**Background**
Students and office workers eat, erase and sharpen at their desks, and a household vacuum cleaner is too big for what that leaves. We want a cordless desktop mini vacuum cleaner in the shape of a robot's head with lit eyes. The user slides it over the dirt by hand and then leaves it standing on the desk. It is a cheap gift product.

**Goals**
- Pick up dry crumbs and shavings up to 2.5 mm across, over a path at least 50 mm wide.
- Hold 5 g of crumbs, and keep in grains of 0.1 mm and larger.
- Not scatter the crumbs with its own exhaust.
- Run for 1.5 hours on a charge at its rating of 1.2 W, and recharge within 3 hours.
- Start and stop with one finger, and show at a glance whether it is running or charging.
- Empty and clean without tools.

**Constraints**
- At most 95 mm across, 90 mm high and 150 g.
- Charges at 5 V from any USB-C cable, whose plug grip may measure up to 12.35 x 6.5 mm.
- Survives a fall of 0.75 m on to a hard floor.
- With the dirt container off, a 12 mm test finger must not reach a moving part.
- Nothing may overheat if it jams while switched on. A flat unit must charge whatever state it was left in.
- Dry indoor use.
- 200,000 a year.
- The maker is a small-appliance firm. It has its own toolroom, plastics and metal shops, electronics assembly, printing and packing, and the usual trade suppliers of castings, pressings, textiles, rubber, motors, batteries and catalogue parts.

**Design reasoning**

**What the crumbs and the desk edge ask for**

1. **Air speed.** A 2.5 mm crumb of 300 kg/m³ floats at √(4 × 9.81 × 0.0025 × 300 / (3 × 0.5 × 1.2)) ≈ 4 m/s. I aim for twice that in the inlet.

2. **Crumb room.** Loose crumbs of that density pack to about 0.18 g/ml, so 5 g fill 28 ml.

3. **Energy.** 1.2 W for 1.5 hours is 1.8 Wh.

4. **The fall.** If a 0.75 m fall stops within 1.5 mm, the parts see 500 g. A 21 g cell then pushes with 0.021 × 9.81 × 500 = 103 N. I design for 105 N.

**Where the dirt goes**

5. **Crumbs pass through the fan.** The alternative is a mesh between the inlet and a clean fan. Crumbs would then hang on the mesh over the open inlet and drop back on to the desk when the motor stops. I let an open centrifugal fan throw them outward instead. They fall into a ring-shaped cup round the inlet tube and stay there as long as the unit is upright. The price is that crumbs hit the blades and can jam them.

6. **Inlet and cup.** The tube has a 16 mm bore (201 mm²) and rises 13 mm above the cup's underside. Bristles hold the cup 3 mm off the desk, so 2.5 mm crumbs get under it. Round the flared mouth, 21.4 mm across, that leaves 202 mm² of entry, so neither place chokes the other. The 28 ml of crumbs lie about 7 mm deep, and the tube's rim stands 11 mm over the floor. Twenty-four nylon tufts in six spiral arms sweep 53 to 61 mm, depending on the direction of travel.

7. **Filter and exhaust.** Polyester mesh with 0.05 mm openings lies on a cone round the fan. About 1,800 mm² of it lies free in the frame's windows, nine times the inlet's area. The air then rises inside the cup's rim and leaves through a 4.2 mm ring gap, 25 mm above the desk. The gap's area is 2π × 41.6 × 4.2 = 1,098 mm², so 1.8 l/s leaves at about 1.6 m/s on average. The 2.4 mm ring just inside the cup's rim is tighter, 591 mm², and passes it at about 3 m/s.

**Fan, motor and cell**

8. **Fan.** The impeller is 36 mm across, in acetal. At 9,700 rpm its tip runs at 18.3 m/s, and ½ × 1.2 × 18.3² gives about 200 Pa. I estimate 1.8 l/s, which is 9 m/s in the tube. A 30 mm fan at the same speed would give only 140 Pa and leave less for a clogging mesh.

9. **Motor.** A bought 130-size brushed motor drives the fan directly. The fan needs about 0.52 mN m; the motor is rated at 0.7 and stalls at about 3. Its own two bushes carry the light impeller. The motor stands shaft down in a flat-sided pocket of the motor deck, which takes the reaction torque. A foam washer under its nose keeps dust out of the head and takes up tolerances.

10. **Cell.** A 14500 lithium-ion cell of 0.65 Ah holds 0.65 × 3.7 = 2.4 Wh. Aged to 80 % of that it still runs for 0.8 × 2.4 / 1.2 = 1.6 hours, where a 0.5 Ah cell would stop after 1.23. Stood on end beside the motor, its 52.5 mm would meet the dome and raise the head by about 10 mm, using up all of the 90 mm. It lies crosswise behind the motor instead. Buttressed end walls, 1.4 mm thick, take the 105 N lengthwise, and two cradle ribs take it in a fall on the face or back. The ribs are 1.2 mm thick, as 1 mm would see about 38 MPa.

**Emptying without spilling**

11. **Twist, not pull.** A cup that snaps off lets go with a jerk and throws crumbs about. This one hangs by three hooks on the filter frame's lugs, turns 20° and then comes straight off. Three spring tongues click behind ribs and should let go at about 0.3 N m. The filter's lip sits on a 30° cone in the cup, so there is no gasket to buy or lose.

12. **Rinsing.** The filter frame hangs on the deck by three hooks with sloped barbs and pulls off by hand. A plate under the blades stops air from circling back and also works as a guard. A bar splits its 16 mm eye into openings 7.4 mm deep, and the ring round the plate is 6.7 mm wide.

**The head as a shell and a face**

13. **Shell.** A white dome stands in a groove of a white band, and the band sits on the deck. Three screws from below clamp all three. They are hidden by the filter, so the outside shows none.

14. **Face.** A black visor carries two arch-shaped eyes, blue while running and red while charging. An off-centre antenna adds character. Its tip stays 2.5 mm under the crown's rim, so a straight upside-down landing meets the crown first.

15. **Button.** A 14 mm cap in the crown is pressed on a latching switch. A collar 10 mm long guides it when it is pushed at its edge.

16. **Charging recess.** It is 13 mm wide and open upward. Its floor lies 3.8 mm under the socket's centre, so the largest plug grip has 0.5 mm to spare below. The port board also carries two 5.1 kΩ pull-down resistors, one from each CC contact to ground, to ask for 5 V; without them a charger with a C-to-C cable would give nothing. Like the boards' other small parts, they are not drawn.

**Electronics that forgive the user**

17. **Jam and charging.** A comparator cuts the fan about 0.5 s after a jam, and the button resets it. The same circuit cuts the fan when USB is plugged in, so a flat unit charges with the button left in. A 0.5 A resettable fuse guards against shorts.

18. **Wiring.** All three boards stand on the motor retainer. Ten short wires run to four plugs, no two alike. None runs to the dome or crosses a moving joint.

**Making 200,000 a year**

- The shells, deck, retainer, frame, cup, antenna, button and eye baffle are injection-moulded ABS. The visor and eye diffuser are moulded polycarbonate, and the impeller moulded acetal. At this volume the tools cost little per piece, and one moulding can carry many functions. In return each shape needs draft and thin, even walls.
- The cup's hooks are beads 0.75 mm deep with both faces at 45°. That is 1.9 % of the bore, so they strip off the core without slides.
- The mesh is heat-formed and welded to its frame. The washer and cell pad are die-cut foam.
- Bought: motor, cell with protection and lead, switch, USB socket, wire sockets and plugs, tufts, and eleven 2 x 8 screws of one kind.

**Order of assembly**

1. Tuft the cup; weld the mesh to its frame.
2. Put washer, motor and cell into the deck, and screw on the retainer with its pad.
3. Press on the impeller, with an anvil behind the shaft's tail.
4. Fit eye board, port board, main board and button.
5. Set on the band and plug in the leads.
6. Screw eye diffuser and baffle to the back of the visor, stake antenna and visor into the dome, lower the dome, and drive three screws.
7. Clip on the filter and twist on the cup.

For service, take off the cup and filter; the three dome screws then lie open. With the dome and the retainer off, the cell can be changed.

**Check against the brief**

| Target | Verdict |
|---|---|
| 2.5 mm crumbs | Passages met, 3 mm at the tightest; pickup to be tested |
| 50 mm path | The bristles span 53 mm in the worst direction, with gaps between tufts; pickup across it to be tested |
| 5 g of crumbs | Met, 28 ml lies 7 mm deep under a rim 11 mm high |
| Keeps 0.1 mm grains | Mesh met, 0.05 mm; seals to be tested |
| Exhaust does not scatter | To be tested |
| 1.2 W, 1.5 hours | 2.4 / 1.2 = 2.0 h with a new cell, 1.6 h at 80 % of its capacity; to be tested |
| Recharge in 3 hours | About 2.5 h at 330 mA, to be tested |
| One finger; state shown | Met, one 14 mm button; eyes blue while running, red while charging |
| No tools to empty or clean | None needed by design; whether hands manage the cup's twist and the filter's pull, 35 to 60 N by estimate, to be tested |
| 95 mm across, 90 mm high | Met, 85.2 and 80.5 mm |
| 150 g | Met by estimate, 131 g |
| USB-C and plug grip | Plug grip met; charging over C-to-C cables to be tested |
| 0.75 m fall | To be tested |
| 12 mm finger | Openings are 7.4 mm at most; the blades end 1 mm inside the plate's edge, so a tapered fingertip's reach is to be worked out and tested, and the guard needs more bars if it touches; missed with the filter also off |
| Jam; charging in any state | Provided for; to be tested |
| Dry indoor use | Suited to it; the rinsed filter must dry before it is clipped back on |
| 200,000 a year | Processes suit it; mould cavities and assembly time to be worked out |
| Cheap product | Not costed; parts, tools and labour to be priced before release |

**Trade-offs, accepted and not**

- Dust finer than 0.05 mm blows through, as there is no felt behind the mesh.
- With the filter also off, the fan is bare, and nothing stops it from being switched on. This one I can't accept, and the need is missed: before release, a small switch, out of a finger's reach, must be added to keep the fan off unless the filter is clipped on, at the cost of one more bought part and its wiring. Still to be worked out are its holder over the slot of a filter hook, a travel that closes it only once the barbs have clicked, a spring too weak to push the filter off, and its wires in the motor's circuit. The model doesn't have it.
- Once the cell has aged below 1.8 / 2.4 = 75 % of its capacity, it falls short of 1.5 hours.
- I estimate 32 MPa in the cradle ribs in a fall, close to what ABS bears. The drop test must start there, and the ribs must be thickened if they crack.

design.py (build123d, millimetres) builds the pieces and their assembly, and ends with product, the parts list, where each made piece names the folder of its shop programs. Its other words: bodies: what moves as one, the first standing still; joins: how the copies of a body hold; joints: a tree, each at 0 in the pose drawn; after: joints that move first; holds_by: the pair that keeps a setting, or hand, or load; stops: copies that meet at the end of a range; followers: pushed along until they touch; cables: drawn only; order: each copy with the way it comes from, and how far; show: about six seconds of the product at work; comes_out: pulls right out; limbs: a latch, tab or flap that bends as part of its piece; yearly: how many are made in a year; spec: the ratings, loads, sizes and flows of such a product; turn: leaves its place by turning; drives: what moves each axis; tools: tool points with their payload. Part 1 of 2:

FILE: design.py
"""Robot-head desktop vacuum: a cordless crumb vacuum with lit eyes and a twist-off dust cup."""
import functools
from collections import namedtuple
from math import cos, degrees, radians, sin, sqrt, tan

from build123d import *


# ---- The stack, from the desk up
BRISTLE_OUT = 3
CUP_H = 22
GAP_H = 4.2  # exhaust gap
RIM_H = 2.6  # black rim of the deck
BAND_H = 18.2
DOME_H = 31.4  # to where the crown would lie without its dish
CUP_Z = BRISTLE_OUT
DECK_Z = CUP_Z + CUP_H
BAND_Z = DECK_Z + GAP_H + RIM_H
HEAD_Z = BAND_Z + BAND_H  # datum of the dome and of all that is fixed in it

# ---- Moulding
WALL = 1.6
THIN = 1.2  # inner walls
RIB = 1.0
DRAFT = 1.0
BORE_DRAFT = 0.6  # bores, bosses and ribs
PLAY = 0.1
FIT = 0.15  # a side, where one moulding sits in another
LEAD_IN = 0.3

# ---- Thread-forming screws 2 x 8, and heat stakes
SCREW_D, SCREW_L, SCREW_HEAD_D, SCREW_HEAD_H = 2, 8, 3.8, 1.66
PILOT_D, BOSS_D, CLEAR_D, WELL_D = 1.65, 4.5, 2.2, 4.4
PC_PILOT_D = 1.8  # polycarbonate cracks round a tighter pilot
SCREW_FLOOR = 1.4  # plastic under a head
BOSS_SEAT = 0.8  # a boss pilots this deep in its post
PEG_D, STAKE_D, STAKE_H = 2.2, 3.8, 1.1

# ---- Dust cup
CUP_R, CUP_DRAFT, CUP_EDGE_R = 41.6, 1.5, 8
CUP_LIP = 1.2  # wall above the shelf
SHELF_Z, SHELF_W, SLOT_Z = 12.4, 0.75, 8.8  # the lugs ride on the shelf until they drop in its slots
SEAT_Z, SEAT_ANGLE, SEAT_FOOT = 6, 30, 5  # cone on which the filter's lip seals all round
INLET_D, INLET_H, INLET_MOUTH_R = 16, 13, 2.5
TUFT_D, TUFT_DEEP = 2.2, 4
TUFT_ARMS, TUFT_RADII, TUFT_FIRST, TUFT_SWEEP = 6, (29.5, 24.5, 19.5, 14.5), 5, 14  # spiral arms
TUFT_BOSS_D = 4.2

# ---- Bayonet between cup and filter frame
LUGS, LUG_AT, TWIST = 3, 16, 20
LUG_Z, LUG_W, LUG_H, LUG_NOSE, SLOT_MOUTH = 10, 10, 1.7, (4, 1.15), 1.5  # the nose's ramp draws the cup on to its seat
LOCK_PLAY, LUG_PLAY = 0.2, 0.15  # round the frame, and over a lug
TONGUE_W, TONGUE_H, TONGUE_KNEE, TONGUE_GAP = 8, 9, 2.2, 0.2  # a detent spring behind each lug; its tip stands off the cup's wall
DETENT_H, DETENT_TOP, DETENT_RAMP, DETENT_AHEAD = 0.7, 20.4, 25, 7.7  # rib over each hook, clear of the slots; the three let go at 0.3 N m

# ---- Filter
FRAME_IN_R, FRAME_TOP_R, FRAME_T = 25.8, 30, 1.4
CONE_TOP_R, CONE_FOOT_R, CONE_FOOT_Z = 28.8, 37.7, -12.3  # the face that carries the mesh
GUIDE_H = 4.2  # lip that turns the dirt downward
WINDOWS, WINDOW_R, WINDOW_BAR = 12, 36.5, 2.8
MESH_T = 0.3
HOOKS, HOOK_AT, HOOK_X = 3, 30, 29.7
HOOK_W, HOOK_T, HOOK_H = 8, 1.4, 10
BARB, BARB_H, BARB_SLOPE = 0.7, 2.2, 28  # the three let go at a pull of 35 to 60 N; tilted, the filter comes off for rinsing
SHROUD_R, SHROUD_GAP, INLET_GAP = 19, 1.2, 0.3  # plate under the blades: it keeps air from circling back, and fingers out
SPOKES, SPOKE_H = 6, 3

# ---- Motor deck
RIM_R, NECK_R, NECK_TOP_R = 42, 38, 41.6
NECK_MID = (39, 2)  # a point of the neck's cove
SKIRT_H, SKIRT_T = 2.5, 1.3
SPIGOT_H, SPIGOT_T, SPIGOT_PLAY = 2.5, 1.2, 0.45
BELL_R, BELL_H = 22.5, 4  # fan chamber
POCKET_H = 12
POST_R, POST_ANGLES, POST_D = 32.5, (90, 200, 340), 7.5  # screw posts
LEG_X, LEG_BOSS_H, LEG_D = 16, 8, 7.2  # retainer's screws
CRADLE_X, CELL_END_PLAY = 12, 0.3
CRADLE_HORN = 5  # width of a cradle rib on each side of the cell, which it holds in a fall on the face or back
END_WALL_Y, END_WALL_W, END_WALL_T, END_WALL_TOP = 20.7, 9.4, 1.4, 46  # takes the cell's 105 N in a fall from the desk
BUTTRESS_Y, BUTTRESS_R = (16.8, 22.5), 39.7  # tie each end wall to the deck's rim

# ---- Band
BAND_R, BAND_EDGE_R = 42.5, 1.4
BAND_LIP_R = 40.6
BAND_LEDGE_R, DOME_SUNK = 37.5, 2
KEY_W = 1.0  # one beside each screw post

# ---- Dome
CROWN_R, SHOULDER_R, BLEND_ANGLE = 50, 32, 28  # two tangent arcs
SEAM_AT = 125  # where the revolved faces start, clear of all openings
DISH_D, DISH_FLOOR = 19, 29.4
LINE_DEEP, LINE_W, LINE_END = 0.35, 0.6, 30.8  # panel lines
ARC_R, ARC_W, ARC_HALF = 32.4, 1.7, 32
REAR_LINE, REAR_LINE_R, REAR_LINE_W = ((5.5, 32), (23.3, 23.6), (29.8, 29.2)), 4, 0.8
NOTCH_W, NOTCH_Y, NOTCH_Z = 13, 26, 15  # takes a USB-C plug's grip, 12.35 x 6.5 at most
NOTCH_SEAM_W, NOTCH_SEAM_L = 0.6, 4.5  # along both sides of its floor
PORT_FLARE = 10  # the socket's slot in its back wall opens downward
BACKING_Y, BACKING_L = 27.5, 15  # rib that backs the retainer over the cell
COLLAR_Z, COLLAR_GAP, COLLAR_LEAD = 19.2, 0.25, 0.5  # guide of the button
DOME_BOSS_Z = 5

# ---- Visor and eyes
BROW = ((0, 19.2), (8, 19.9), (16, 20.7), (22, 19.2), (26.2, 15.2), (28.4, 9.3), (29.2, 0))  # half the outline from the front
BROW_Y, BROW_DRAFT = -26, 1.5  # where the outline holds; the edge's draft
FLANGE_LAP, FLANGE_T, FLANGE_TOP, FLANGE_HALF = 1.3, 1.1, 22, 55  # behind the dome's wall
TAB_X, TAB_Y, TAB_Z, TAB_W = 14, -17, 20, 6  # staked forks
EYE_X, EYE_Z, EYE_W, EYE_H, EYE_STROKE, EYE_R = 11.3, 8.1, 8.2, 7.2, 1.6, 3.4
EYE_SCREW_OFF, EYE_BOSS_Y = 4.5, -26
CHAMBER_W, CHAMBER_H, CHAMBER_GAP = 12.4, 11.6, 1.5  # light chambers of the baffle; they pass the eye board's parts as the dome goes on

# ---- Antenna
ANTENNA_X, ANTENNA_D, ANTENNA_TOP = 35.7, 6.1, 28
EAR_W, EAR_Z, EAR_TOP, EAR_TOP_R, EAR_FOOT_R = 16, 5.5, 23.3, 3.5, 5
EAR_NOSE_X, EAR_TOP_X, EAR_SLANT = 27.9, 33.5, 22
EAR_PEG_X, EAR_PEG_Y, EAR_BOSS_Z = 30.5, 4.5, 14.8
ANTENNA_BLEND, STUD_Z, STUD_D, STUD_H = 0.6, 9, 4, 0.7  # blend at the mast's root, and the stud under it
ANTENNA_CORE_D = 2.8

# ---- Button
BUTTON_D, BUTTON_EDGE_R = 14, 0.4
BUTTON_FLANGE_D, BUTTON_LIFT = 16.6, 0.3  # the flange stands this far off the collar
STEM_BOSS_W, STEM_SEAT, STEM_GRIP, STEM_CORE_D = 5.2, 2.1, 0.04, 1.6  # square socket, pressed on the switch's stem
SYMBOL_R, SYMBOL_W, SYMBOL_GAP, SYMBOL_BAR, SYMBOL_DEEP = 4.2, 1.2, 35, (-1.3, 5), 0.3

# ---- 130-size motor, and the impeller
MOTOR_D, MOTOR_FLATS, MOTOR_L, MOTOR_TABS = 20.1, 15.1, 25, 3
MOTOR_BOSS_D, MOTOR_BOSS_H, TERMINAL_R = 6.1, 1.6, 6.63
REAR_BOSS_D, REAR_BOSS_H = 9.9, 2.3  # of the FA-130 outline, whose end cap is flush with the can
SHAFT_D, SHAFT_L, SHAFT_TAIL = 2, 9, 0.5  # the tail stands out of the rear boss, for the press's anvil
KNURL_L, KNURL_TEETH, KNURL_DEEP = 5, 12, 0.06  # a light knurl; its crests, 2.06 across, are drawn at the shaft's size
WASHER_D, WASHER_T, WASHER_SET, WASHER_SEAT = 14, 2, 1.35, 0.4  # foam, free and squeezed, and its recess
FAN_D, FAN_H, FAN_CLEAR, BLADES = 36, 8, 1, 6
BLADE_T, BLADE_ROOT_R, BLADE_SWEEP, BLADE_R = 1.2, 4.5, 48, 14.5
HUB_D, HUB_BORE, HUB_FLOOR = 5.6, 1.98, 1.4  # pressed on until the blind bore bottoms on the shaft; 23 MPa of hoop stress

# ---- 14500 cell, with its protection board under the sleeve, and its pad
CELL_D, CELL_L, CELL_Y, CELL_Z = 14.5, 52.5, 19.5, 45
CELL_LEAD_Z = 3.5  # where its lead leaves the sleeve, over the axis
PAD_L, PAD_W, PAD_R, PAD_T, PAD_SET = 22, 8, 2, 2, 1.35  # foam, free and squeezed

# ---- Motor retainer
PLATE_L, PLATE_Y, TAIL_L, TAIL_Y, CAP_COLLAR_H = 42, (-20.5, 13), 34, 28.5, 2.5
RESTS, REST_D, REST_PEG_D = ((-4, -9.7), (-4, 9.7)), 2.8, 1.6  # pegs off the middle: the main board goes on one way only
RAIL_LAP, RAIL_TOP = 1.2, 4  # slotted rails for the eye board's ends

# ---- Boards, switch and connectors
BOARD_T = 1.0
MAIN_L, MAIN_W, MAIN_SCREW_X, MAIN_TOP = 44, 24, 10.5, 63
DRIVER_HOLE_D = 3.6  # a driver reaches the retainer's screws through the main board
PORT_W, PORT_BACK, PORT_SCREW, PORT_Z = 34, 13.2, (14, 18.5), 18.8
PORT_WIRES = ((5.5, 15), (8, 15))  # plus, minus
EYE_BOARD_L, EYE_BOARD_W, EYE_BOARD_Y, EYE_BOARD_Z = 40, 10, -22.2, 7.4
EYE_WIRES = tuple((EYE_X + step, 3) for step in (2.5, 0, -2.5))
WIRE_HOLE_D = 0.8
SWITCH_W, SWITCH_H, SWITCH_OUT, SWITCH_STEM, SWITCH_PITCH, SWITCH_ROW, SWITCH_HOLE = 7, 7.2, 12, 3, 2.54, 5, 0.9
SWITCH_TRAVEL, SWITCH_LATCH = 2.5, 1.5
USB_W, USB_H, USB_L, USB_MOUTH_W, USB_MOUTH_H, USB_DEEP = 8.94, 3.26, 6.8, 8.34, 2.56, 6.2  # USB Type-C receptacle
USB_LEG_X, USB_LEGS_Y, USB_LEG_SLOT = 4.32, (-3, 0.8), (1.2, 0.6)
Series = namedtuple("Series", "pitch back front high wider hole nose out")  # of side-entry connectors; nose: the plug's length, extra width and height
PH = Series(2, 1.35, 6.25, 4.8, 3.9, 0.75, (4.8, 2.8, 3.4), 2)  # JST PH
ZH = Series(1.5, 2, 4, 3.7, 4.5, 0, (3.9, 2.2, 2.4), 1.1)  # JST ZH, surface mount
PLUG_GRIP = 0.04
SOCKET_Y = 6.5
SOCKETS = {"cell": (-1, 1, PH, 3), "motor": (-1, -1, PH, 2), "port": (1, 1, ZH, 2), "eyes": (1, -1, ZH, 3)}  # side in x, side in y, series, ways; no two alike

# ---- Wiring
POWER_WIRE_D, LIGHT_WIRE_D, WIRE_BEND = 1.0, 0.8, 3.2  # 26 and 28 AWG; a bend's radius in diameters

# ---- Worked out from the above
MOTOR_Z = DECK_Z + BELL_H + WALL - WASHER_SEAT + WASHER_SET
RETAINER_Z = MOTOR_Z + MOTOR_L
FAN_Z = DECK_Z + BELL_H - FAN_CLEAR
FRAME_LUG = LUG_Z - CUP_H  # the lugs' tips, seen from the top of the filter frame
FRAME_RIM_TOP, FRAME_FOOT = FRAME_LUG + LUG_H, SEAT_FOOT - CUP_H
SHROUD_TOP, SHROUD_FOOT = FAN_Z - FAN_H - SHROUD_GAP - DECK_Z, INLET_H + INLET_GAP - CUP_H
BAND_BORE_R = BAND_R - WALL
USB_Y = NOTCH_Y - 0.05 - USB_L / 2
PORT_FRONT = NOTCH_Y - THIN - 0.05
PORT_TOP = PORT_Z - USB_H / 2
POST_TOP = HEAD_Z + DOME_BOSS_Z - DECK_Z
LEG_TOP = BELL_H + WALL + LEG_BOSS_H
TRAY_DEEP = RETAINER_Z - (CELL_Z + CELL_D / 2 + PAD_SET)
UP, DOWN = (Align.CENTER, Align.CENTER, Align.MIN), (Align.CENTER, Align.CENTER, Align.MAX)


def lean(height, angle=DRAFT):
    return height * tan(radians(angle))


def polar(radius, angle):
    return radius * cos(radians(angle)), radius * sin(radians(angle))


def cup_r(z):
    """The cup's outer radius at a height over its underside."""
    return CUP_R - lean(CUP_H - z, CUP_DRAFT)


def bore_r(z):
    """Its inner radius above the shelf and in the slots."""
    return cup_r(z) - CUP_LIP


def seat_r(z):
    """The radius of its seat."""
    return bore_r(SEAT_Z) - SHELF_W - lean(SEAT_Z - z, SEAT_ANGLE)


LUG_R = bore_r(LUG_Z) - FIT
FRAME_R = bore_r(LUG_Z) - SHELF_W - LOCK_PLAY
LUG_ARC = degrees(LUG_W / LUG_R)
TONGUE_TIP_R = bore_r(LUG_Z + LUG_H + TONGUE_H) - TONGUE_GAP
POSTS = [polar(POST_R, angle) for angle in POST_ANGLES]
TUFTS = [polar(radius, TUFT_FIRST + arm * 360 / TUFT_ARMS + k * TUFT_SWEEP) for arm in range(TUFT_ARMS) for k, radius in enumerate(TUFT_RADII)]


def mirrored(x, y):
    return (-x, y), (x, y)


def outline(plane, *corners):
    """A sketch through the corners (u, v), rounded where a third number gives a radius."""
    with BuildSketch(plane) as sketch:
        Polygon(*[corner[:2] for corner in corners], align=None)
        for u, v, radius in (corner for corner in corners if len(corner) == 3):
            fillet(sketch.vertices().sort_by_distance((u, v, 0))[0], radius)
    return sketch.sketch


def pin(d, start, end, draft=BORE_DRAFT, mode=Mode.ADD):
    """A round boss or hole along z: d across at start, and wider by its draft toward end (narrower, if negative)."""
    radii = d / 2, d / 2 + lean(abs(end - start), draft)
    with Locations((0, 0, min(start, end))):
        if draft:
            Cone(*(radii if end > start else radii[::-1]), abs(end - start), align=UP, mode=mode)
        else:
            Cylinder(d / 2, abs(end - start), align=UP, mode=mode)


def hole(d, mouth, end, draft=0):
    """A hole along z with a lead-in at its mouth."""
    pin(d, mouth, end, draft, Mode.SUBTRACT)
    pin(d + 2 * LEAD_IN, mouth, mouth + (2 if end > mouth else -2) * LEAD_IN, -45, Mode.SUBTRACT)


def block(length, width, start, end, draft=BORE_DRAFT, radius=0, at=(0, 0)):
    """A drafted block along z: length x width at start, and smaller toward end (larger, if the draft is negative)."""
    with BuildPart() as solid:
        for z, less in ((start, 0), (end, lean(abs(end - start), draft))):
            with BuildSketch(Plane.XY.offset(z)), Locations(at):
                if radius:
                    RectangleRounded(length - 2 * less, width - 2 * less, radius - less)
                else:
                    Rectangle(length - 2 * less, width - 2 * less)
        loft(ruled=True)
    return solid.part


def motor_plan(grow, z):
    """The flat-sided outline of the motor's can, grown all round."""
    with BuildSketch(Plane.XY.offset(z)) as plan:
        Circle(MOTOR_D / 2 + grow)
        Rectangle(MOTOR_FLATS + 2 * grow, 2 * MOTOR_D, mode=Mode.INTERSECT)
    return plan.sketch


# ---------------------------------------------------------------- the head's master shapes

def shoulder_r(z, offset=0.0):
    """The dome's radius at a height on its shoulder, offset outward."""
    out, up = polar(CROWN_R - SHOULDER_R, 90 - BLEND_ANGLE)
    return out + sqrt((SHOULDER_R + offset) ** 2 - (z - (DOME_H - CROWN_R + up)) ** 2)


@functools.cache
def skin(offset=0.0, foot=-DOME_SUNK - 0.5):
    """The solid under the dome's outer face, offset outward."""
    out, up = polar(CROWN_R + offset, 90 - BLEND_ANGLE)
    blend, last = (out, DOME_H - CROWN_R + up), max(foot, -DOME_SUNK - 0.5)
    rim = shoulder_r(last, offset), last
    with BuildPart() as solid:
        with BuildSketch(Plane.XZ.rotated((0, 0, SEAM_AT))):
            with BuildLine():
                RadiusArc((0, DOME_H + offset), blend, CROWN_R + offset)
                RadiusArc(blend, rim, SHOULDER_R + offset)
                Polyline(rim, *[(rim[0], foot)] * (foot < last), (0, foot), (0, DOME_H + offset))
            make_face()
        revolve(axis=Axis.Z)
    return solid.part


@functools.cache
def brow(grow=0.0, foot=-2 * DOME_SUNK):
    """The visor's outline, grown at its sides and top and drawn along y with its draft."""
    half, high = BROW[-1][0], max(z for _, z in BROW)
    with BuildPart() as solid:
        for y in (-45, -8):
            more = grow + lean(y - BROW_Y, BROW_DRAFT)
            right = [(x * (1 + more / half), z * (1 + more / high)) for x, z in BROW]
            right.append((right[-1][0] + 0.1, -2 * DOME_SUNK))
            left = [(-x, z) for x, z in right[:0:-1]]
            with BuildSketch(Plane.XZ.offset(-y)):
                with BuildLine():
                    Spline(*left, *right)
                    Polyline(right[-1], *[(right[-1][0], foot), (left[0][0], foot)] * (foot < right[-1][1]), left[0])
                make_face()
        loft(ruled=True)
    return solid.part


@functools.cache
def eyes(grow=0.0):
    """Both arches, drawn along y."""
    x, foot, top = (EYE_W - EYE_STROKE) / 2, EYE_Z - (EYE_H - EYE_STROKE) / 2, EYE_Z + (EYE_H - EYE_STROKE) / 2
    with BuildPart() as solid:
        for middle in (-EYE_X, EYE_X):
            with BuildSketch(Plane.XZ.offset(-EYE_BOSS_Y)):
                with BuildLine():
                    FilletPolyline((middle - x, foot), (middle - x, top), (middle + x, top), (middle + x, foot), radius=EYE_R - EYE_STROKE / 2)
                    offset(amount=EYE_STROKE / 2 + grow)
                make_face()
        extrude(amount=20)
    return solid.part


@functools.cache
def ear():
    """The antenna's block, before the dome is taken from it."""
    half, widest = EAR_W / 2, EAR_Z + EAR_FOOT_R
    top = half - lean(EAR_TOP - widest)
    with BuildPart() as solid:
        extrude(outline(Plane.YZ.offset(EAR_NOSE_X), (-half, EAR_Z, EAR_FOOT_R - 0.1), (half, EAR_Z, EAR_FOOT_R - 0.1), (half, widest),
                        (top, EAR_TOP, EAR_TOP_R), (-top, EAR_TOP, EAR_TOP_R), (-half, widest)), BAND_R - EAR_NOSE_X)
        split(bisect_by=EAR_FACE, keep=Keep.BOTTOM)
        fillet(solid.faces().sort_by(Axis((0, 0, 0), EAR_FACE.z_dir))[-1].edges(), 0.4)
    return solid.part


EAR_FACE = Plane((EAR_TOP_X, 0, EAR_TOP), z_dir=(cos(radians(EAR_SLANT)), 0, sin(radians(EAR_SLANT))))
FACE = Plane((0, EYE_BOSS_Y, EYE_Z), x_dir=(1, 0, 0), z_dir=(0, -1, 0))  # the ends of the visor's bosses
LAMPS = Plane((0, EYE_BOARD_Y, EYE_BOARD_Z), x_dir=(1, 0, 0), z_dir=(0, -1, 0))  # the eye board's lit side
EYE_SCREWS = (0, -EYE_SCREW_OFF), (0, EYE_SCREW_OFF)
EAR_PEGS = (EAR_PEG_X, -EAR_PEG_Y), (EAR_PEG_X, EAR_PEG_Y)


def stake_end(z, staked):
    """The lower end of a peg: its head as staked, or the longer stub of the same volume as moulded."""
    if staked:
        pin(STAKE_D, z, z - STAKE_H, 0)
    else:
        pin(PEG_D, z, z - STAKE_H * (STAKE_D / PEG_D) ** 2, 0)


# ---------------------------------------------------------------- moulded pieces

def recess():
    """The room for the charging plug."""
    return block(NOTCH_W, 20, NOTCH_Z, DOME_H, -BORE_DRAFT, at=(0, NOTCH_Y + 10))


def port_slot(grow, front, back, foot):
    """The USB-C receptacle's outline, grown all round and flared down to foot, from y = back to y = front."""
    half = USB_W / 2 + grow
    with BuildPart() as slot:
        with BuildSketch(Plane.XZ.offset(-front)):
            with Locations((0, PORT_Z)):
                SlotOverall(2 * half, USB_H + 2 * grow)
            Polygon(*mirrored(half + lean(PORT_Z - foot, PORT_FLARE), foot), *mirrored(half, PORT_Z)[::-1], align=None)
        extrude(amount=front - back)
    return slot.part


def make_dome(staked=True):
    guide_r, floor = BUTTON_D / 2 + COLLAR_GAP, NOTCH_Z - WALL
    mouth_r = guide_r + lean(DISH_FLOOR - COLLAR_Z, BORE_DRAFT)
    dish_rim = DOME_H - CROWN_R + sqrt(CROWN_R ** 2 - (DISH_D / 2) ** 2)
    dish_slope = (dish_rim - DISH_FLOOR) / (DISH_D / 2 - guide_r)
    with BuildPart() as niche:  # walls and floor of the recess; the lower edge leads past the port board
        add(block(NOTCH_W + 2 * THIN, 20, floor, DOME_H, -BORE_DRAFT, at=(0, NOTCH_Y - RIB + 10)))
        chamfer(niche.edges().group_by(Axis.Z)[0].sort_by(Axis.Y)[0], COLLAR_LEAD)
    with BuildPart() as fittings:  # all that hangs from the inside
        revolve(outline(Plane.XZ, (0, COLLAR_Z), (mouth_r + THIN, COLLAR_Z), (mouth_r + THIN + PLAY, DISH_FLOOR - THIN),
                        (DISH_D / 2 + 2, dish_rim - WALL), (DISH_D / 2 + 2, DOME_H), (0, DOME_H)), Axis.Z)
        add(niche.part)
        add(block(BACKING_L, RIB, RETAINER_Z + WALL + PLAY - HEAD_Z, floor, -BORE_DRAFT, at=(0, BACKING_Y)))
        with Locations(*POSTS):
            pin(BOSS_D, DOME_BOSS_Z, DOME_H)
        for angle in POST_ANGLES:  # each screw boss is tied to the wall
            add(block(8, RIB, DOME_BOSS_Z + 2, DOME_H, -BORE_DRAFT, at=(POST_R + 4, 0)).rotate(Axis.Z, angle))
        with Locations(*mirrored(TAB_X, TAB_Y)):  # the visor's pegs, each with crossed ribs for its fork to bear on
            pin(PEG_D, TAB_Z, DOME_H)
            add(block(TAB_W - 1, RIB, TAB_Z, DOME_H, -BORE_DRAFT))
            add(block(RIB, TAB_W - 2, TAB_Z, DOME_H, -BORE_DRAFT, at=(0, TAB_W / 2 - 1)))
        with Locations(*EAR_PEGS):
            pin(BOSS_D, EAR_BOSS_Z, DOME_H)
        with Locations(POSTS[0]):  # under the recess
            hole(PILOT_D, DOME_BOSS_Z, floor, -BORE_DRAFT)
        with Locations(*POSTS[1:]):
            hole(PILOT_D, DOME_BOSS_Z, DOME_H, -BORE_DRAFT)
        add(skin(-WALL / 2), mode=Mode.INTERSECT)
    with BuildPart() as lines:
        with BuildSketch():
            SlotOverall(2 * LINE_END, LINE_W)
            for side in (1, -1):
                SlotArc(Edge.make_circle(ARC_R, start_angle=-ARC_HALF, end_angle=ARC_HALF).rotate(Axis.Z, 90 - 90 * side), ARC_W)
                with BuildLine(mode=Mode.PRIVATE) as rear:
                    FilletPolyline(*[(side * x, y) for x, y in REAR_LINE], radius=REAR_LINE_R)
                SlotArc(rear.wire(), REAR_LINE_W)
            Circle(DISH_D / 2 - 0.5, mode=Mode.SUBTRACT)
        extrude(amount=DOME_H + 1)
        add(skin(-LINE_DEEP), mode=Mode.SUBTRACT)
    with BuildPart() as dome:
        add(skin(foot=-DOME_SUNK))
        add(skin(-WALL), mode=Mode.SUBTRACT)
        add(brow(PLAY), mode=Mode.SUBTRACT)
        add(fittings.part)
        add(lines.part, mode=Mode.SUBTRACT)
        revolve(outline(Plane.XZ, (0, COLLAR_Z - 1), (mouth_r + 1 + COLLAR_LEAD, COLLAR_Z - 1), (mouth_r, COLLAR_Z + COLLAR_LEAD), (guide_r, DISH_FLOOR),
                        (DISH_D, dish_rim + dish_slope * DISH_D / 2), (0, dish_rim + dish_slope * DISH_D / 2)), Axis.Z, mode=Mode.SUBTRACT)
        add(recess(), mode=Mode.SUBTRACT)
        with Locations(*mirrored((NOTCH_W - NOTCH_SEAM_W) / 2 - PLAY, NOTCH_Y + COLLAR_LEAD + NOTCH_SEAM_L / 2)):
            add(block(NOTCH_SEAM_W, NOTCH_SEAM_L, NOTCH_Z, NOTCH_Z - LINE_DEEP), mode=Mode.SUBTRACT)
        add(port_slot(FIT, NOTCH_Y + LOCK_PLAY, PORT_FRONT, floor - PLAY), mode=Mode.SUBTRACT)
        with Locations(*EAR_PEGS):
            pin(PEG_D + 2 * PLAY, EAR_BOSS_Z, DOME_H, mode=Mode.SUBTRACT)
        with Locations(*mirrored(TAB_X, TAB_Y)):
            pin(PEG_D, TAB_Z, TAB_Z - THIN, 0)
            stake_end(TAB_Z - THIN, staked)
    return dome.part


def make_visor():
    with BuildPart() as flange:
        top = shoulder_r(FLANGE_TOP, -WALL)
        revolve(outline(Plane.XZ.rotated((0, 0, -90 - FLANGE_HALF)), (top - 8, 0), (BAND_R, 0), (BAND_R, FLANGE_TOP + 4), (top + 3, FLANGE_TOP + 4),
                        (top - 3, FLANGE_TOP - 4)), Axis.Z, 2 * FLANGE_HALF)
        add(skin(-WALL), mode=Mode.INTERSECT)
        add(skin(-WALL - FLANGE_T), mode=Mode.SUBTRACT)
        add(brow(-FLANGE_LAP), mode=Mode.SUBTRACT)
    with BuildPart() as fittings:
        for x, y in mirrored(TAB_X, TAB_Y):  # forks for the dome's pegs
            fork = Plane((x, y + PEG_D, TAB_Z - THIN / 2), x_dir=(1, 0, 0), z_dir=(0, -1, 0))
            add(fork * block(TAB_W, THIN - PLAY, 0, 14, -BORE_DRAFT))
        add(brow(-PLAY), mode=Mode.INTERSECT)
        with BuildSketch(Plane.XY.offset(TAB_Z)):
            with Locations(*mirrored(TAB_X, TAB_Y + 2)):
                SlotCenterToCenter(4, PEG_D + 2 * PLAY, rotation=90)
        extrude(amount=2 * THIN, both=True, mode=Mode.SUBTRACT)
        with Locations(FACE), Locations(*EYE_SCREWS):
            pin(BOSS_D, 0, 15)
            hole(PC_PILOT_D, 0, 10.5, -BORE_DRAFT)
        add(skin(-WALL / 2), mode=Mode.INTERSECT)
    with BuildPart() as visor:
        add(skin(foot=-DOME_SUNK))
        add(brow(), mode=Mode.INTERSECT)
        add(skin(-WALL), mode=Mode.SUBTRACT)
        add(flange.part)
        add(fittings.part)
        add(eyes(), mode=Mode.SUBTRACT)
    return visor.part


def make_eye_diffuser():
    with BuildPart() as arches:
        add(eyes(-PLAY))
        add(skin(), mode=Mode.INTERSECT)
    with BuildPart() as diffuser:
        with BuildSketch(FACE):
            RectangleRounded(2 * EYE_X + CHAMBER_W, CHAMBER_H, 2)
            with Locations(*EYE_SCREWS):
                Circle(BOSS_D / 2 + 3 * PLAY, mode=Mode.SUBTRACT)
        extrude(amount=15)
        add(skin(-WALL), mode=Mode.INTERSECT)
        add(arches.part)
        add(skin(-WALL - THIN), mode=Mode.SUBTRACT)
    return diffuser.part


def make_eye_baffle():
    back, reach = EYE_BOSS_Y - EYE_BOARD_Y + CHAMBER_GAP, EYE_BOSS_Y - EYE_BOARD_Y - BOARD_T - LEAD_IN
    eye_d = BOSS_D + 2 * (PLAY + RIB)
    with BuildPart() as baffle:
        with BuildSketch(FACE):
            Rectangle(2 * EYE_X, 2 * EYE_SCREW_OFF)
            with Locations(*EYE_SCREWS):
                Circle(eye_d / 2)
        extrude(amount=-THIN)
        with Locations(FACE), Locations(*EYE_SCREWS):  # seats for the visor's bosses
            pin(eye_d, 0, BOSS_SEAT, 0)
            hole(BOSS_D + 2 * PLAY, BOSS_SEAT, 0)
            pin(CLEAR_D, 0, -THIN, 0, Mode.SUBTRACT)
        for x, y in mirrored(EYE_X, 0):
            add(FACE * block(CHAMBER_W, CHAMBER_H, 0, 12, radius=2, at=(x, y)))
            add(FACE * block(CHAMBER_W, CHAMBER_H, 0, back, radius=2, at=(x, y)))
            add(FACE * block(CHAMBER_W / 2, THIN - PLAY, back, reach, at=(x, (CHAMBER_H - THIN) / 2)))  # hood that keeps the eye board in its rails
            add(FACE * block(CHAMBER_W - 2 * THIN, CHAMBER_H - 2 * THIN, back, 12, -BORE_DRAFT, radius=2 - THIN, at=(x, y)), mode=Mode.SUBTRACT)
        add(skin(-WALL - THIN), mode=Mode.INTERSECT)
    return baffle.part


def make_antenna(staked=True):
    ball_z = ANTENNA_TOP - ANTENNA_D / 2
    with BuildPart() as mast:
        revolve(outline(Plane.XZ, (0, EAR_Z + 2), (ANTENNA_D / 2 + lean(ball_z - EAR_Z, BORE_DRAFT), EAR_Z + 2),
                        (ANTENNA_D / 2, ANTENNA_TOP, ANTENNA_D / 2 - 0.2), (0, ANTENNA_TOP)), Axis.Z)
    with BuildPart() as stud:
        with BuildSketch(Plane.XZ):
            with BuildLine():
                RadiusArc((0, STUD_H), (STUD_D / 2, 0), (STUD_D ** 2 / 4 + STUD_H ** 2) / (2 * STUD_H))
                Polyline((STUD_D / 2, 0), (STUD_D / 2, -LEAD_IN), (0, -LEAD_IN), (0, STUD_H))
            make_face()
        revolve(axis=Axis.Z)
    with BuildPart() as antenna:
        add(ear())
        with Locations((ANTENNA_X, 0)):
            add(mast.part)
        fillet(antenna.edges(Select.NEW), ANTENNA_BLEND)
        with Locations(EAR_FACE.shift_origin((EAR_TOP_X + lean(EAR_TOP - STUD_Z, EAR_SLANT), 0, STUD_Z))):
            add(stud.part)
        with Locations((ANTENNA_X, 0)):
            pin(ANTENNA_CORE_D, ANTENNA_TOP - WALL, 0, mode=Mode.SUBTRACT)
        add(skin(), mode=Mode.SUBTRACT)
        with Locations(*EAR_PEGS):
            pin(PEG_D, EAR_BOSS_Z, EAR_TOP - 1)
            stake_end(EAR_BOSS_Z, staked)
    return antenna.part


def make_button():
    flange_top = COLLAR_Z - BUTTON_LIFT - DISH_FLOOR
    stem_top = MAIN_TOP + SWITCH_OUT - HEAD_Z - DISH_FLOOR
    r, foot = BUTTON_D / 2, flange_top - THIN
    with BuildPart() as button:
        revolve(outline(Plane.XZ, (0, 0), (r, 0, BUTTON_EDGE_R), (r + lean(-flange_top, BORE_DRAFT), flange_top), (BUTTON_FLANGE_D / 2, flange_top),
                        (BUTTON_FLANGE_D / 2, foot), (r - THIN + lean(-foot, BORE_DRAFT), foot), (r - THIN, -WALL, 0.4), (0, -WALL)), Axis.Z)
        mouth, seat = stem_top - STEM_SEAT, SWITCH_STEM - STEM_GRIP
        add(block(STEM_BOSS_W, STEM_BOSS_W, mouth, -WALL / 2, -BORE_DRAFT, radius=THIN))
        add(block(seat, seat, mouth, stem_top, 0), mode=Mode.SUBTRACT)
        add(block(seat + 2 * LEAD_IN, seat + 2 * LEAD_IN, mouth, mouth + 2 * LEAD_IN, 45), mode=Mode.SUBTRACT)
        pin(STEM_CORE_D, stem_top, -WALL, -BORE_DRAFT, Mode.SUBTRACT)
        with BuildSketch() as symbol:
            middle = SYMBOL_R - SYMBOL_W / 2
            with BuildLine(mode=Mode.PRIVATE) as ring:
                CenterArc((0, 0), middle, 90 + SYMBOL_GAP, 360 - 2 * SYMBOL_GAP)
            SlotArc(ring.wire(), SYMBOL_W)
            with Locations((0, sum(SYMBOL_BAR) / 2)):
                SlotOverall(SYMBOL_BAR[1] - SYMBOL_BAR[0], SYMBOL_W, rotation=90)
        extrude(amount=-SYMBOL_DEEP, mode=Mode.SUBTRACT)
    return button.part


def make_band():
    ledge, slim = BAND_H - DOME_SUNK, lean(BAND_H, BORE_DRAFT) / 2
    under = ledge - WALL
    with BuildPart() as band:
        revolve(outline(Plane.XZ, (BAND_BORE_R + LEAD_IN, 0), (BAND_R + slim, 0), (BAND_R - slim, BAND_H, BAND_EDGE_R), (BAND_LIP_R, BAND_H, 0.3),
                        (BAND_LIP_R, ledge), (BAND_LEDGE_R + RIB + PLAY, ledge), (BAND_LEDGE_R + RIB + PLAY, ledge + 0.6), (BAND_LEDGE_R + RIB - LEAD_IN, ledge + 1),
                        (BAND_LEDGE_R, ledge + 1), (BAND_LEDGE_R, under), (BAND_BORE_R - 2 * slim, under, 0.6), (BAND_BORE_R, LEAD_IN)), Axis.Z)
        for angle in POST_ANGLES:
            add(block(2, KEY_W, LEAD_IN, under + PLAY, -BORE_DRAFT, at=(BAND_BORE_R - 0.2, 0)).rotate(Axis.Z, angle))
    return band.part


@functools.cache
def fan_room():
    """The bell under the deck, in which the impeller turns."""
    with BuildPart() as room:
        revolve(outline(Plane.XZ, (0, 0), (FRAME_IN_R, 0), (BELL_R, BELL_H, 2), (0, BELL_H)), Axis.Z)
    return room.part


def make_motor_deck():
    seat, roof = GAP_H + RIM_H, BELL_H + WALL
    spigot_r = BAND_BORE_R - SPIGOT_PLAY
    cell_z, end_x, end_top = CELL_Z - DECK_Z, CELL_L / 2 + CELL_END_PLAY, END_WALL_TOP - DECK_Z
    with BuildPart() as ends:  # a wall across each end of the cell, on two buttresses
        for side in (-1, 1):
            add(block(END_WALL_T, END_WALL_W, end_top, WALL / 2, -BORE_DRAFT, at=(side * (end_x + END_WALL_T / 2), END_WALL_Y)))
            for y in BUTTRESS_Y:
                add(block(BAND_R - end_x, THIN, end_top, WALL / 2, -BORE_DRAFT, at=(side * (BAND_R + end_x + END_WALL_T) / 2, y)))
        revolve(outline(Plane.XZ, (0, WALL / 2), (NECK_R - WALL, WALL / 2), (BUTTRESS_R + PLAY, GAP_H + 0.8), (BUTTRESS_R, seat + SPIGOT_H),
                        (BAND_LEDGE_R, end_top + 1), (0, end_top + 1)), Axis.Z, mode=Mode.INTERSECT)
    with BuildPart() as deck:
        with BuildSketch(Plane.XZ) as section:
            with BuildLine():
                ThreePointArc((NECK_R, -1), NECK_MID, (NECK_TOP_R, GAP_H))
                Polyline((NECK_TOP_R, GAP_H), (RIM_R, GAP_H), (RIM_R + 0.05, seat), (spigot_r, seat), (spigot_r, seat + SPIGOT_H - LEAD_IN),
                         (spigot_r - LEAD_IN, seat + SPIGOT_H), (spigot_r - SPIGOT_T, seat + SPIGOT_H), (spigot_r - SPIGOT_T - PLAY, GAP_H + 0.8),
                         (NECK_R - WALL, WALL), (FRAME_IN_R + WALL / 2, WALL), (BELL_R + WALL / 2, roof), (0, roof), (0, 0), (NECK_R - SKIRT_T - PLAY, 0),
                         (NECK_R - SKIRT_T, -SKIRT_H), (NECK_R - PLAY, -SKIRT_H), (NECK_R, -1))
            make_face()
            for r, z, radius in ((RIM_R, GAP_H, 0.25), (BELL_R + WALL / 2, roof, 2 + WALL), (FRAME_IN_R + WALL / 2, WALL, 1)):
                fillet(section.vertices().sort_by_distance((r, z, 0))[0], radius)
        revolve(axis=Axis.Z)
        for angle in POST_ANGLES:  # keyways for the band
            with Locations(Location((*polar(spigot_r, angle), seat), (0, 0, angle))):
                Box(4, KEY_W + 2 * LOCK_PLAY, SPIGOT_H, align=UP, mode=Mode.SUBTRACT)
        # motor pocket
        extrude(motor_plan(THIN + 3 * PLAY, roof), POCKET_H, taper=BORE_DRAFT)
        extrude(motor_plan(PLAY, roof), POCKET_H, taper=-BORE_DRAFT, mode=Mode.SUBTRACT)
        chamfer(deck.faces().sort_by(Axis.Z)[-1].inner_wires()[0].edges(), LEAD_IN)
        # bosses for the retainer, tied to the pocket
        with Locations(*mirrored(LEG_X, 0)):
            pin(BOSS_D, LEG_TOP, roof)
        for side in (-1, 1):
            start = MOTOR_FLATS / 2 + THIN / 2 + PLAY
            add(block(LEG_X - start, RIB, LEG_TOP - 2, roof, -BORE_DRAFT, at=(side * (LEG_X + start) / 2, 0)))
        with Locations(*mirrored(LEG_X, 0)):
            hole(PILOT_D, LEG_TOP, roof, -BORE_DRAFT)
        # cradle and end walls of the cell
        for x, y in mirrored(CRADLE_X, CELL_Y):
            add(block(THIN, CELL_D + 2 * CRADLE_HORN, cell_z - 1, WALL / 2, -BORE_DRAFT, at=(x, y)))
        with Locations((0, CELL_Y, cell_z)):
            Cylinder(CELL_D / 2, CELL_L, rotation=(0, 90, 0), mode=Mode.SUBTRACT)
        add(ends.part)
        # posts for the dome's screws
        with Locations(*POSTS):
            pin(POST_D, WALL / 2, POST_TOP + BOSS_SEAT, -BORE_DRAFT)
            pin(WELL_D, POST_TOP - SCREW_FLOOR, 0, mode=Mode.SUBTRACT)
            pin(CLEAR_D, POST_TOP - SCREW_FLOOR, POST_TOP, 0, Mode.SUBTRACT)
            hole(BOSS_D + 2 * FIT, POST_TOP + BOSS_SEAT, POST_TOP)
        # catches and slots for the filter's hooks
        with PolarLocations(0, HOOKS, HOOK_AT):
            slot = HOOK_T + BARB + 2 * LOCK_PLAY
            add(block(WALL, HOOK_W + 2, HOOK_H, WALL / 2, -BORE_DRAFT, at=(HOOK_X + FIT + WALL / 2, 0)))
            add(block(slot, HOOK_W + 2 * FIT, 0, HOOK_H, -BORE_DRAFT, at=(HOOK_X + (FIT - slot) / 2 + PLAY / 2, 0)), mode=Mode.SUBTRACT)
        add(fan_room(), mode=Mode.SUBTRACT)
        pin(WASHER_D + 2 * FIT, roof - WASHER_SEAT, roof, mode=Mode.SUBTRACT)
        hole(MOTOR_BOSS_D + 2 * FIT, roof - WASHER_SEAT, BELL_H)
    return deck.part


def eye_slot():
    """The room of the eye board between its rails, in the retainer's coordinates."""
    floor = HEAD_Z + EYE_BOARD_Z - EYE_BOARD_W / 2 - RETAINER_Z
    return block(EYE_BOARD_L + 2 * PLAY, BOARD_T + PLAY, floor, RAIL_TOP, -BORE_DRAFT, at=(0, EYE_BOARD_Y + BOARD_T / 2))


def make_motor_retainer():
    leg_end, head = DECK_Z + LEG_TOP - RETAINER_Z, HEAD_Z - RETAINER_Z
    board_z, port_z = MAIN_TOP - BOARD_T - RETAINER_Z, head + PORT_TOP - BOARD_T
    rail_l, rail_w, rail_y = RAIL_LAP + 2 * PLAY + THIN, BOARD_T + 2 * (PLAY + THIN), EYE_BOARD_Y + BOARD_T / 2
    with BuildPart() as filler:  # closes the dome's slot under the USB socket
        add(port_slot(0, NOTCH_Y + 1, PORT_FRONT - 1, -head))
        add(block(TAIL_L, RIB, PORT_TOP + COLLAR_LEAD, WALL / 2 - head, -BORE_DRAFT, at=(0, USB_Y + (USB_L - RIB) / 2)), mode=Mode.INTERSECT)
        with BuildSketch(Plane.XZ.offset(-NOTCH_Y - 1)), Locations((0, PORT_Z)):
            SlotOverall(USB_W + 2 * PLAY, USB_H + 2 * PLAY)
        extrude(amount=3, mode=Mode.SUBTRACT)
    with BuildPart() as retainer:
        front, rear = PLATE_Y
        extrude(outline(Plane.XY, *mirrored(PLATE_L / 2, front), (PLATE_L / 2, rear, 2), (TAIL_L / 2, rear, 1), (TAIL_L / 2, TAIL_Y, 2.5),
                        (-TAIL_L / 2, TAIL_Y, 2.5), (-TAIL_L / 2, rear, 1), (-PLATE_L / 2, rear, 2)), WALL)
        extrude(motor_plan(FIT + THIN, 0), -CAP_COLLAR_H)
        extrude(motor_plan(FIT, 0), -CAP_COLLAR_H, mode=Mode.SUBTRACT)
        chamfer(retainer.faces().sort_by(Axis.Z)[0].inner_wires()[0].edges(), LEAD_IN)
        with BuildSketch():  # opening for the rear bearing and the terminals
            Circle(REAR_BOSS_D / 2 + LEAD_IN)
            SlotOverall(2 * TERMINAL_R + 4, 4, rotation=90)
        extrude(amount=WALL, mode=Mode.SUBTRACT)
        # tray that presses on the cell
        add(block(PAD_L, PAD_W, -TRAY_DEEP, 0, -DRAFT, radius=PAD_R, at=(0, CELL_Y)))
        add(block(PAD_L - 2 * THIN, PAD_W - 2 * THIN, THIN - TRAY_DEEP, WALL, -DRAFT, radius=PAD_R - THIN, at=(0, CELL_Y)), mode=Mode.SUBTRACT)
        for at in mirrored(MAIN_SCREW_X, 0):  # the board's screws end in a web between collar and leg
            add(block(BOSS_D, BOSS_D, 0, -CAP_COLLAR_H, at=at))
        with Locations(*mirrored(LEG_X, 0)):
            pin(LEG_D, 0, leg_end - BOSS_SEAT, -BORE_DRAFT)
            pin(WELL_D, leg_end + SCREW_FLOOR, WALL, mode=Mode.SUBTRACT)
            pin(CLEAR_D, leg_end, leg_end + SCREW_FLOOR, 0, Mode.SUBTRACT)
            hole(BOSS_D + 2 * FIT, leg_end - BOSS_SEAT, leg_end)
        with Locations(*mirrored(MAIN_SCREW_X, 0)):
            pin(BOSS_D, board_z, WALL)
            hole(PILOT_D, board_z, -CAP_COLLAR_H, -BORE_DRAFT)
        with Locations(*RESTS):
            pin(REST_D, board_z, WALL)
            pin(REST_PEG_D, board_z, board_z + BOARD_T, 0)
            pin(REST_PEG_D, board_z + BOARD_T, board_z + BOARD_T + 2 * LEAD_IN, -30)
        with Locations(*mirrored(*PORT_SCREW)):
            pin(BOSS_D, port_z, WALL)
            hole(PILOT_D, port_z, WALL, -BORE_DRAFT)
        with Locations((0, 0, head)):
            add(filler.part)
        for at in mirrored(EYE_BOARD_L / 2 - RAIL_LAP + rail_l / 2, rail_y):
            add(block(rail_l, rail_w, 0, RAIL_TOP, at=at))
            add(block(rail_l, rail_w, 0, head + EYE_BOARD_Z - EYE_BOARD_W / 2 - THIN, at=at))
        add(eye_slot(), mode=Mode.SUBTRACT)
        add(block(EYE_BOARD_L + 4 * LEAD_IN, BOARD_T + 4 * LEAD_IN, RAIL_TOP, RAIL_TOP - 1, 30, at=(0, rail_y)), mode=Mode.SUBTRACT)
    return retainer.part


def make_impeller():
    hub_end = MOTOR_Z - SHAFT_L - FAN_Z
    with BuildPart() as blade:
        with BuildSketch(Plane.XY.offset(-THIN)):
            with BuildLine(mode=Mode.PRIVATE) as camber:
                RadiusArc((BLADE_ROOT_R, 0), polar(FAN_D / 2 - BLADE_T / 2 - PLAY, BLADE_SWEEP), -BLADE_R)
            SlotArc(camber.wire(), BLADE_T)
        extrude(amount=THIN - FAN_H, taper=BORE_DRAFT)
    with BuildPart() as impeller:
        with PolarLocations(0, BLADES):
            add(blade.part)
        with Locations((0, 0, -FAN_H)):  # the eye is cut back so that crumbs pass
            Cone(INLET_D / 2 + 1, BLADE_ROOT_R - 1, FAN_H / 2, align=UP, mode=Mode.SUBTRACT)
        Cylinder(FAN_D / 2, THIN, align=DOWN)
        pin(HUB_D, -THIN, hub_end - HUB_FLOOR, -BORE_DRAFT)
        chamfer(impeller.edges().filter_by(GeomType.CIRCLE).sort_by_distance((0, 0, -FAN_H))[0], 2 * LEAD_IN)
        hole(HUB_BORE, 0, hub_end)
    return impeller.part


def tongue(thicker=0):
    """The detent's spring: upright where it passes the cup's hooks, then leaning out toward the wall."""
    back = (FRAME_R, FRAME_RIM_TOP), (FRAME_R + lean(TONGUE_KNEE, BORE_DRAFT), FRAME_RIM_TOP + TONGUE_KNEE), (TONGUE_TIP_R, FRAME_RIM_TOP + TONGUE_H)
    with BuildPart() as leaf:
        revolve(outline(Plane.XZ.rotated((0, 0, -TWIST / 2)), *[(r + thicker, z) for r, z in back], *[(r - RIB, z) for r, z in back[::-1]]), Axis.Z, TWIST)
        add(block(TONGUE_W, TONGUE_W, FRAME_RIM_TOP + TONGUE_H, FRAME_RIM_TOP, -BORE_DRAFT, at=(FRAME_R, 0)), mode=Mode.INTERSECT)
    return leaf.part

def make_filter_frame():
    with BuildPart() as window:
        half = 180 / WINDOWS
        for z, wider in ((0, 0), (FRAME_FOOT, lean(-FRAME_FOOT, BORE_DRAFT))):
            with BuildSketch(Plane.XY.offset(z)):
                Polygon((0, 0), polar(BAND_R, -half), polar(BAND_R, half), align=None)
                offset(amount=wider - WINDOW_BAR / 2, kind=Kind.INTERSECTION)
                Circle(WINDOW_R + wider, mode=Mode.INTERSECT)
                Rectangle(2 * (HOOK_X - wider), BAND_R, mode=Mode.SUBTRACT)
        loft(ruled=True)
    with BuildPart() as hook:
        root, crest, tip = HOOK_X + lean(HOOK_H, BORE_DRAFT), HOOK_H + lean(BARB, BARB_SLOPE), HOOK_H + BARB_H
        extrude(outline(Plane.XZ, (HOOK_X - HOOK_T, 0), (HOOK_X, 0), (root, HOOK_H), (root + BARB, crest), (root + BARB, crest + LEAD_IN),
                        (HOOK_X - PLAY, tip), (HOOK_X - HOOK_T + lean(tip, BORE_DRAFT), tip)), HOOK_W, both=True)
        add(block(HOOK_W, HOOK_W, 0, tip, at=(HOOK_X, 0)), mode=Mode.INTERSECT)
    neck_r = INLET_D / 2
    with BuildPart() as blades:
        with PolarLocations(0, SPOKES // 2, HOOK_AT + 180 / WINDOWS, 180):
            add(block(2 * FRAME_TOP_R, THIN, SHROUD_FOOT, 0, -BORE_DRAFT))
    with BuildPart() as spokes:
        revolve(outline(Plane.XZ, (neck_r + THIN / 2, SHROUD_TOP), (SHROUD_R + 1, SHROUD_TOP), (FRAME_IN_R + 0.4, PLAY - GUIDE_H), (FRAME_IN_R + 0.4, -1),
                        (CONE_TOP_R - 0.6, -1), (CONE_TOP_R - 0.8, -GUIDE_H - SPOKE_H + 0.8), (SHROUD_R + 2, SHROUD_TOP - SPOKE_H),
                        (neck_r + THIN / 2, SHROUD_FOOT + PLAY)), Axis.Z)
        add(blades.part, mode=Mode.INTERSECT)
    with BuildPart() as shroud:
        revolve(outline(Plane.XZ, (neck_r, SHROUD_TOP), (SHROUD_R, SHROUD_TOP), (SHROUD_R - PLAY, SHROUD_TOP - THIN), (neck_r + THIN + PLAY, SHROUD_TOP - THIN, 0.5),
                        (neck_r + THIN, SHROUD_FOOT), (neck_r + PLAY, SHROUD_FOOT)), Axis.Z)
        add(spokes.part)
        add(block(INLET_D + THIN, THIN, SHROUD_FOOT, SHROUD_TOP, -BORE_DRAFT))  # finger guard across the eye
    with BuildPart() as lug:  # sloped like the hook above it, and underneath so that it finds the cup's mouth
        reach, (nose_l, nose_h) = LUG_R - FRAME_R, LUG_NOSE
        revolve(outline(Plane.XZ.rotated((0, 0, -LUG_ARC / 2)), (FRAME_R - RIB / 2, FRAME_LUG - reach - RIB / 2), (LUG_R, FRAME_LUG), (LUG_R, FRAME_RIM_TOP - reach),
                        (FRAME_R, FRAME_RIM_TOP), (FRAME_R - RIB / 2, FRAME_RIM_TOP)), Axis.Z, LUG_ARC)
        extrude(outline(Plane.YZ, (-LUG_W / 2, FRAME_RIM_TOP - nose_h), (nose_l - LUG_W / 2, FRAME_RIM_TOP), (-LUG_W / 2, FRAME_RIM_TOP + 1)), BAND_R, mode=Mode.SUBTRACT)
    lip_z = SEAT_Z - lean(LOCK_PLAY, 90 - SEAT_ANGLE)  # where the lip's cone begins
    with BuildPart() as frame:
        revolve(outline(Plane.XZ, (FRAME_IN_R, 0), (FRAME_TOP_R, 0), (CONE_FOOT_R + 0.3, FRAME_RIM_TOP), (FRAME_R, FRAME_RIM_TOP), (FRAME_R, FRAME_LUG),
                        (seat_r(lip_z), lip_z - CUP_H), (seat_r(SEAT_FOOT), FRAME_FOOT), (CONE_FOOT_R + PLAY, FRAME_FOOT), (CONE_FOOT_R, CONE_FOOT_Z),
                        (CONE_TOP_R, -FRAME_T), (FRAME_IN_R + THIN, -FRAME_T), (FRAME_IN_R + THIN - PLAY, -GUIDE_H), (FRAME_IN_R - PLAY, -GUIDE_H)), Axis.Z)
        with PolarLocations(0, WINDOWS, HOOK_AT):
            add(window.part, mode=Mode.SUBTRACT)
        with PolarLocations(0, HOOKS, HOOK_AT):
            add(hook.part)
        with PolarLocations(0, LUGS, LUG_AT):
            add(lug.part)
        with PolarLocations(0, LUGS):
            add(tongue())
        add(shroud.part)
    return frame.part


def mesh_ends():
    """Radius and height of the mesh's two edges on the frame's cone."""
    top, foot = Vector(CONE_TOP_R, -FRAME_T), Vector(CONE_FOOT_R, CONE_FOOT_Z)
    way = (foot - top).normalized()
    return top + way * 0.3, foot - way * 0.1


def make_filter_mesh():
    top, foot = mesh_ends()
    inward = Vector(MESH_T / (foot - top).normalized().Y, 0)
    with BuildPart() as mesh:
        revolve(outline(Plane.XZ, *[(p.X, p.Y) for p in (top, foot, foot + inward, top + inward)]), Axis.Z)
    return mesh.part


def make_dust_cup():
    tube_r, slim = INLET_D / 2, lean(INLET_H)
    stop, far = LUG_AT - LUG_ARC / 2, LUG_AT + TWIST + LUG_ARC / 2 + degrees(PLAY / LUG_R)  # ends of a slot: locked, and open
    buried, top = CUP_LIP / 3, SHELF_Z + SHELF_W
    under = LUG_Z + LUG_H + LUG_PLAY - (bore_r(SHELF_Z) - SHELF_W - FRAME_R)
    upper = (bore_r(top) + buried, top), (bore_r(top), top), (bore_r(SHELF_Z) - SHELF_W, SHELF_Z)
    with BuildPart() as shelf:  # from one slot's open stop round to the next one's hook
        start = far - 360 / LUGS
        revolve(outline(Plane.XZ.rotated((0, 0, start)), *upper, (bore_r(SLOT_Z) - SHELF_W, SLOT_Z), (bore_r(SLOT_Z) + buried, SLOT_Z)), Axis.Z, stop - start)
        extrude(outline(Plane.YZ.rotated((0, 0, start)), (0, top - SLOT_MOUTH), (SLOT_MOUTH, top), (-1, top + 1)), BAND_R, mode=Mode.SUBTRACT)
        # the hook is a bead with both faces at 45 degrees, 1.9% of the bore: it strips off the core
        revolve(outline(Plane.XZ.rotated((0, 0, stop)), *upper, (bore_r(under) - SHELF_W, under), (bore_r(under) + buried, under - SHELF_W - buried)), Axis.Z, LUG_ARC)
    with BuildPart() as detent:  # runs down to the shelf, so that it draws straight
        crest, root = TONGUE_TIP_R + TONGUE_GAP - DETENT_H, bore_r(SHELF_Z) + 2 * buried
        half = FIT + lean(root - crest, 90 - DETENT_RAMP)
        with BuildSketch(Plane.XY.offset(DETENT_TOP + 2)):
            Polygon((crest, -FIT), (root, -half), (root, half), (crest, FIT), align=None)
        extrude(amount=DETENT_TOP + 2 - SHELF_Z, dir=(0, 0, -1))
        extrude(outline(Plane.XZ, (crest, SHELF_Z), (root, SHELF_Z), (root, DETENT_TOP + lean(root - crest, 55)), (crest, DETENT_TOP)), half, both=True, mode=Mode.INTERSECT)
        pin(2 * (bore_r(SHELF_Z) + buried), SHELF_Z, CUP_H - 0.5, CUP_DRAFT, Mode.INTERSECT)
    with BuildPart() as cup:
        revolve(outline(Plane.XZ, (tube_r + slim, 0, INLET_MOUTH_R), (cup_r(0), 0, CUP_EDGE_R), (CUP_R, CUP_H, 0.4), (bore_r(CUP_H), CUP_H, 0.4),
                        (bore_r(SLOT_Z), SLOT_Z), (bore_r(SLOT_Z) - SHELF_W, SLOT_Z), (seat_r(SEAT_Z), SEAT_Z), (seat_r(WALL), WALL, CUP_EDGE_R - 2),
                        (tube_r + THIN + slim, WALL, INLET_MOUTH_R - 1), (tube_r + THIN, INLET_H, 0.4), (tube_r, INLET_H)), Axis.Z)
        with PolarLocations(0, LUGS):
            add(shelf.part)
        with PolarLocations(0, LUGS, DETENT_AHEAD):
            add(detent.part)
        with Locations(*TUFTS):
            pin(TUFT_BOSS_D, TUFT_DEEP + THIN, WALL / 2, DRAFT)
            pin(TUFT_D, 0, TUFT_DEEP, -BORE_DRAFT, Mode.SUBTRACT)
    return cup.part


# ---------------------------------------------------------------- die-cut foam

def make_motor_washer():
    with BuildPart() as washer:
        Cylinder(WASHER_D / 2, WASHER_T, align=UP)
        Cylinder(MOTOR_BOSS_D / 2, WASHER_T, align=UP, mode=Mode.SUBTRACT)
    return washer.part


def make_cell_pad():
    with BuildPart() as pad:
        with BuildSketch():
            RectangleRounded(PAD_L, PAD_W, PAD_R)
        extrude(amount=PAD_T)
    return pad.part


# ---------------------------------------------------------------- bare boards

def socket_place(name):
    """Where a wire socket lies on the main board; its mouth faces the board's end."""
    side_x, side_y, series, _ = SOCKETS[name]
    return Location((side_x * (MAIN_L / 2 - series.front), side_y * SOCKET_Y, 0), (0, 0, 90 - 90 * side_x))


def make_main_board():
    with BuildPart() as board:
        with BuildSketch():
            RectangleRounded(MAIN_L, MAIN_W, 1)
            with Locations(*mirrored(MAIN_SCREW_X, 0)):
                Circle(CLEAR_D / 2, mode=Mode.SUBTRACT)
            with Locations(*mirrored(LEG_X, 0)):
                Circle(DRIVER_HOLE_D / 2, mode=Mode.SUBTRACT)
            with GridLocations(SWITCH_PITCH, SWITCH_ROW, 3, 2):
                Circle(SWITCH_HOLE / 2, mode=Mode.SUBTRACT)
            with Locations(*RESTS):
                Circle(REST_PEG_D / 2 + PLAY, mode=Mode.SUBTRACT)
            for name in ("cell", "motor"):
                with Locations(socket_place(name)), GridLocations(1, PH.pitch, 1, SOCKETS[name][-1]):
                    Circle(PH.hole / 2, mode=Mode.SUBTRACT)
        extrude(amount=BOARD_T)
    return board.part


def make_port_board():
    with BuildPart() as board:
        with BuildSketch():
            with Locations((0, (PORT_BACK + PORT_FRONT) / 2 - USB_Y)):
                RectangleRounded(PORT_W, PORT_FRONT - PORT_BACK, 1)
            with Locations((0, -USB_Y)):
                with Locations(*mirrored(*PORT_SCREW)):
                    Circle(CLEAR_D / 2, mode=Mode.SUBTRACT)
                with Locations(*PORT_WIRES):
                    Circle(WIRE_HOLE_D / 2, mode=Mode.SUBTRACT)
            with Locations(*[at for y in USB_LEGS_Y for at in mirrored(USB_LEG_X, y)]):
                SlotOverall(*USB_LEG_SLOT, rotation=90, mode=Mode.SUBTRACT)
        extrude(amount=BOARD_T)
    return board.part


def make_eye_board():
    with BuildPart() as board:
        with BuildSketch():
            RectangleRounded(EYE_BOARD_L, EYE_BOARD_W, 0.5)
            with Locations(*EYE_WIRES):
                Circle(WIRE_HOLE_D / 2, mode=Mode.SUBTRACT)
        extrude(amount=BOARD_T)
    return board.part


# ---------------------------------------------------------------- bought parts

def make_motor():
    """Shaft toward +z, flats toward +y and -y."""
    with BuildPart() as motor:
        extrude(motor_plan(0, 0).rotate(Axis.Z, 90), -MOTOR_L)
        fillet(motor.faces().sort_by(Axis.Z)[-1].edges(), 0.9)
        pin(MOTOR_BOSS_D, 0, MOTOR_BOSS_H, 0)
        pin(REAR_BOSS_D, -MOTOR_L, -MOTOR_L - REAR_BOSS_H, 0)
        pin(SHAFT_D + 0.04, MOTOR_BOSS_H, -MOTOR_L - REAR_BOSS_H, 0, Mode.SUBTRACT)
        with Locations((-TERMINAL_R, 0, -MOTOR_L), (TERMINAL_R, 0, -MOTOR_L)):
            Box(0.4, 2, MOTOR_TABS, align=DOWN)
    return motor.part


def make_motor_shaft():
    with BuildPart() as shaft:
        pin(SHAFT_D, -MOTOR_L - REAR_BOSS_H - SHAFT_TAIL, SHAFT_L, 0)
        chamfer(shaft.edges().group_by(Axis.Z)[-1], 0.2)
        with BuildSketch(Plane.XY.offset(SHAFT_L)), PolarLocations(SHAFT_D / 2, KNURL_TEETH):
            RegularPolygon(KNURL_DEEP, 4)
        extrude(amount=-KNURL_L, mode=Mode.SUBTRACT)
    return shaft.part


def make_cell():
    with BuildPart() as cell:
        Cylinder(CELL_D / 2, CELL_L, rotation=(0, 90, 0))
        fillet(cell.edges().filter_by(GeomType.CIRCLE), 0.8)
    return cell.part
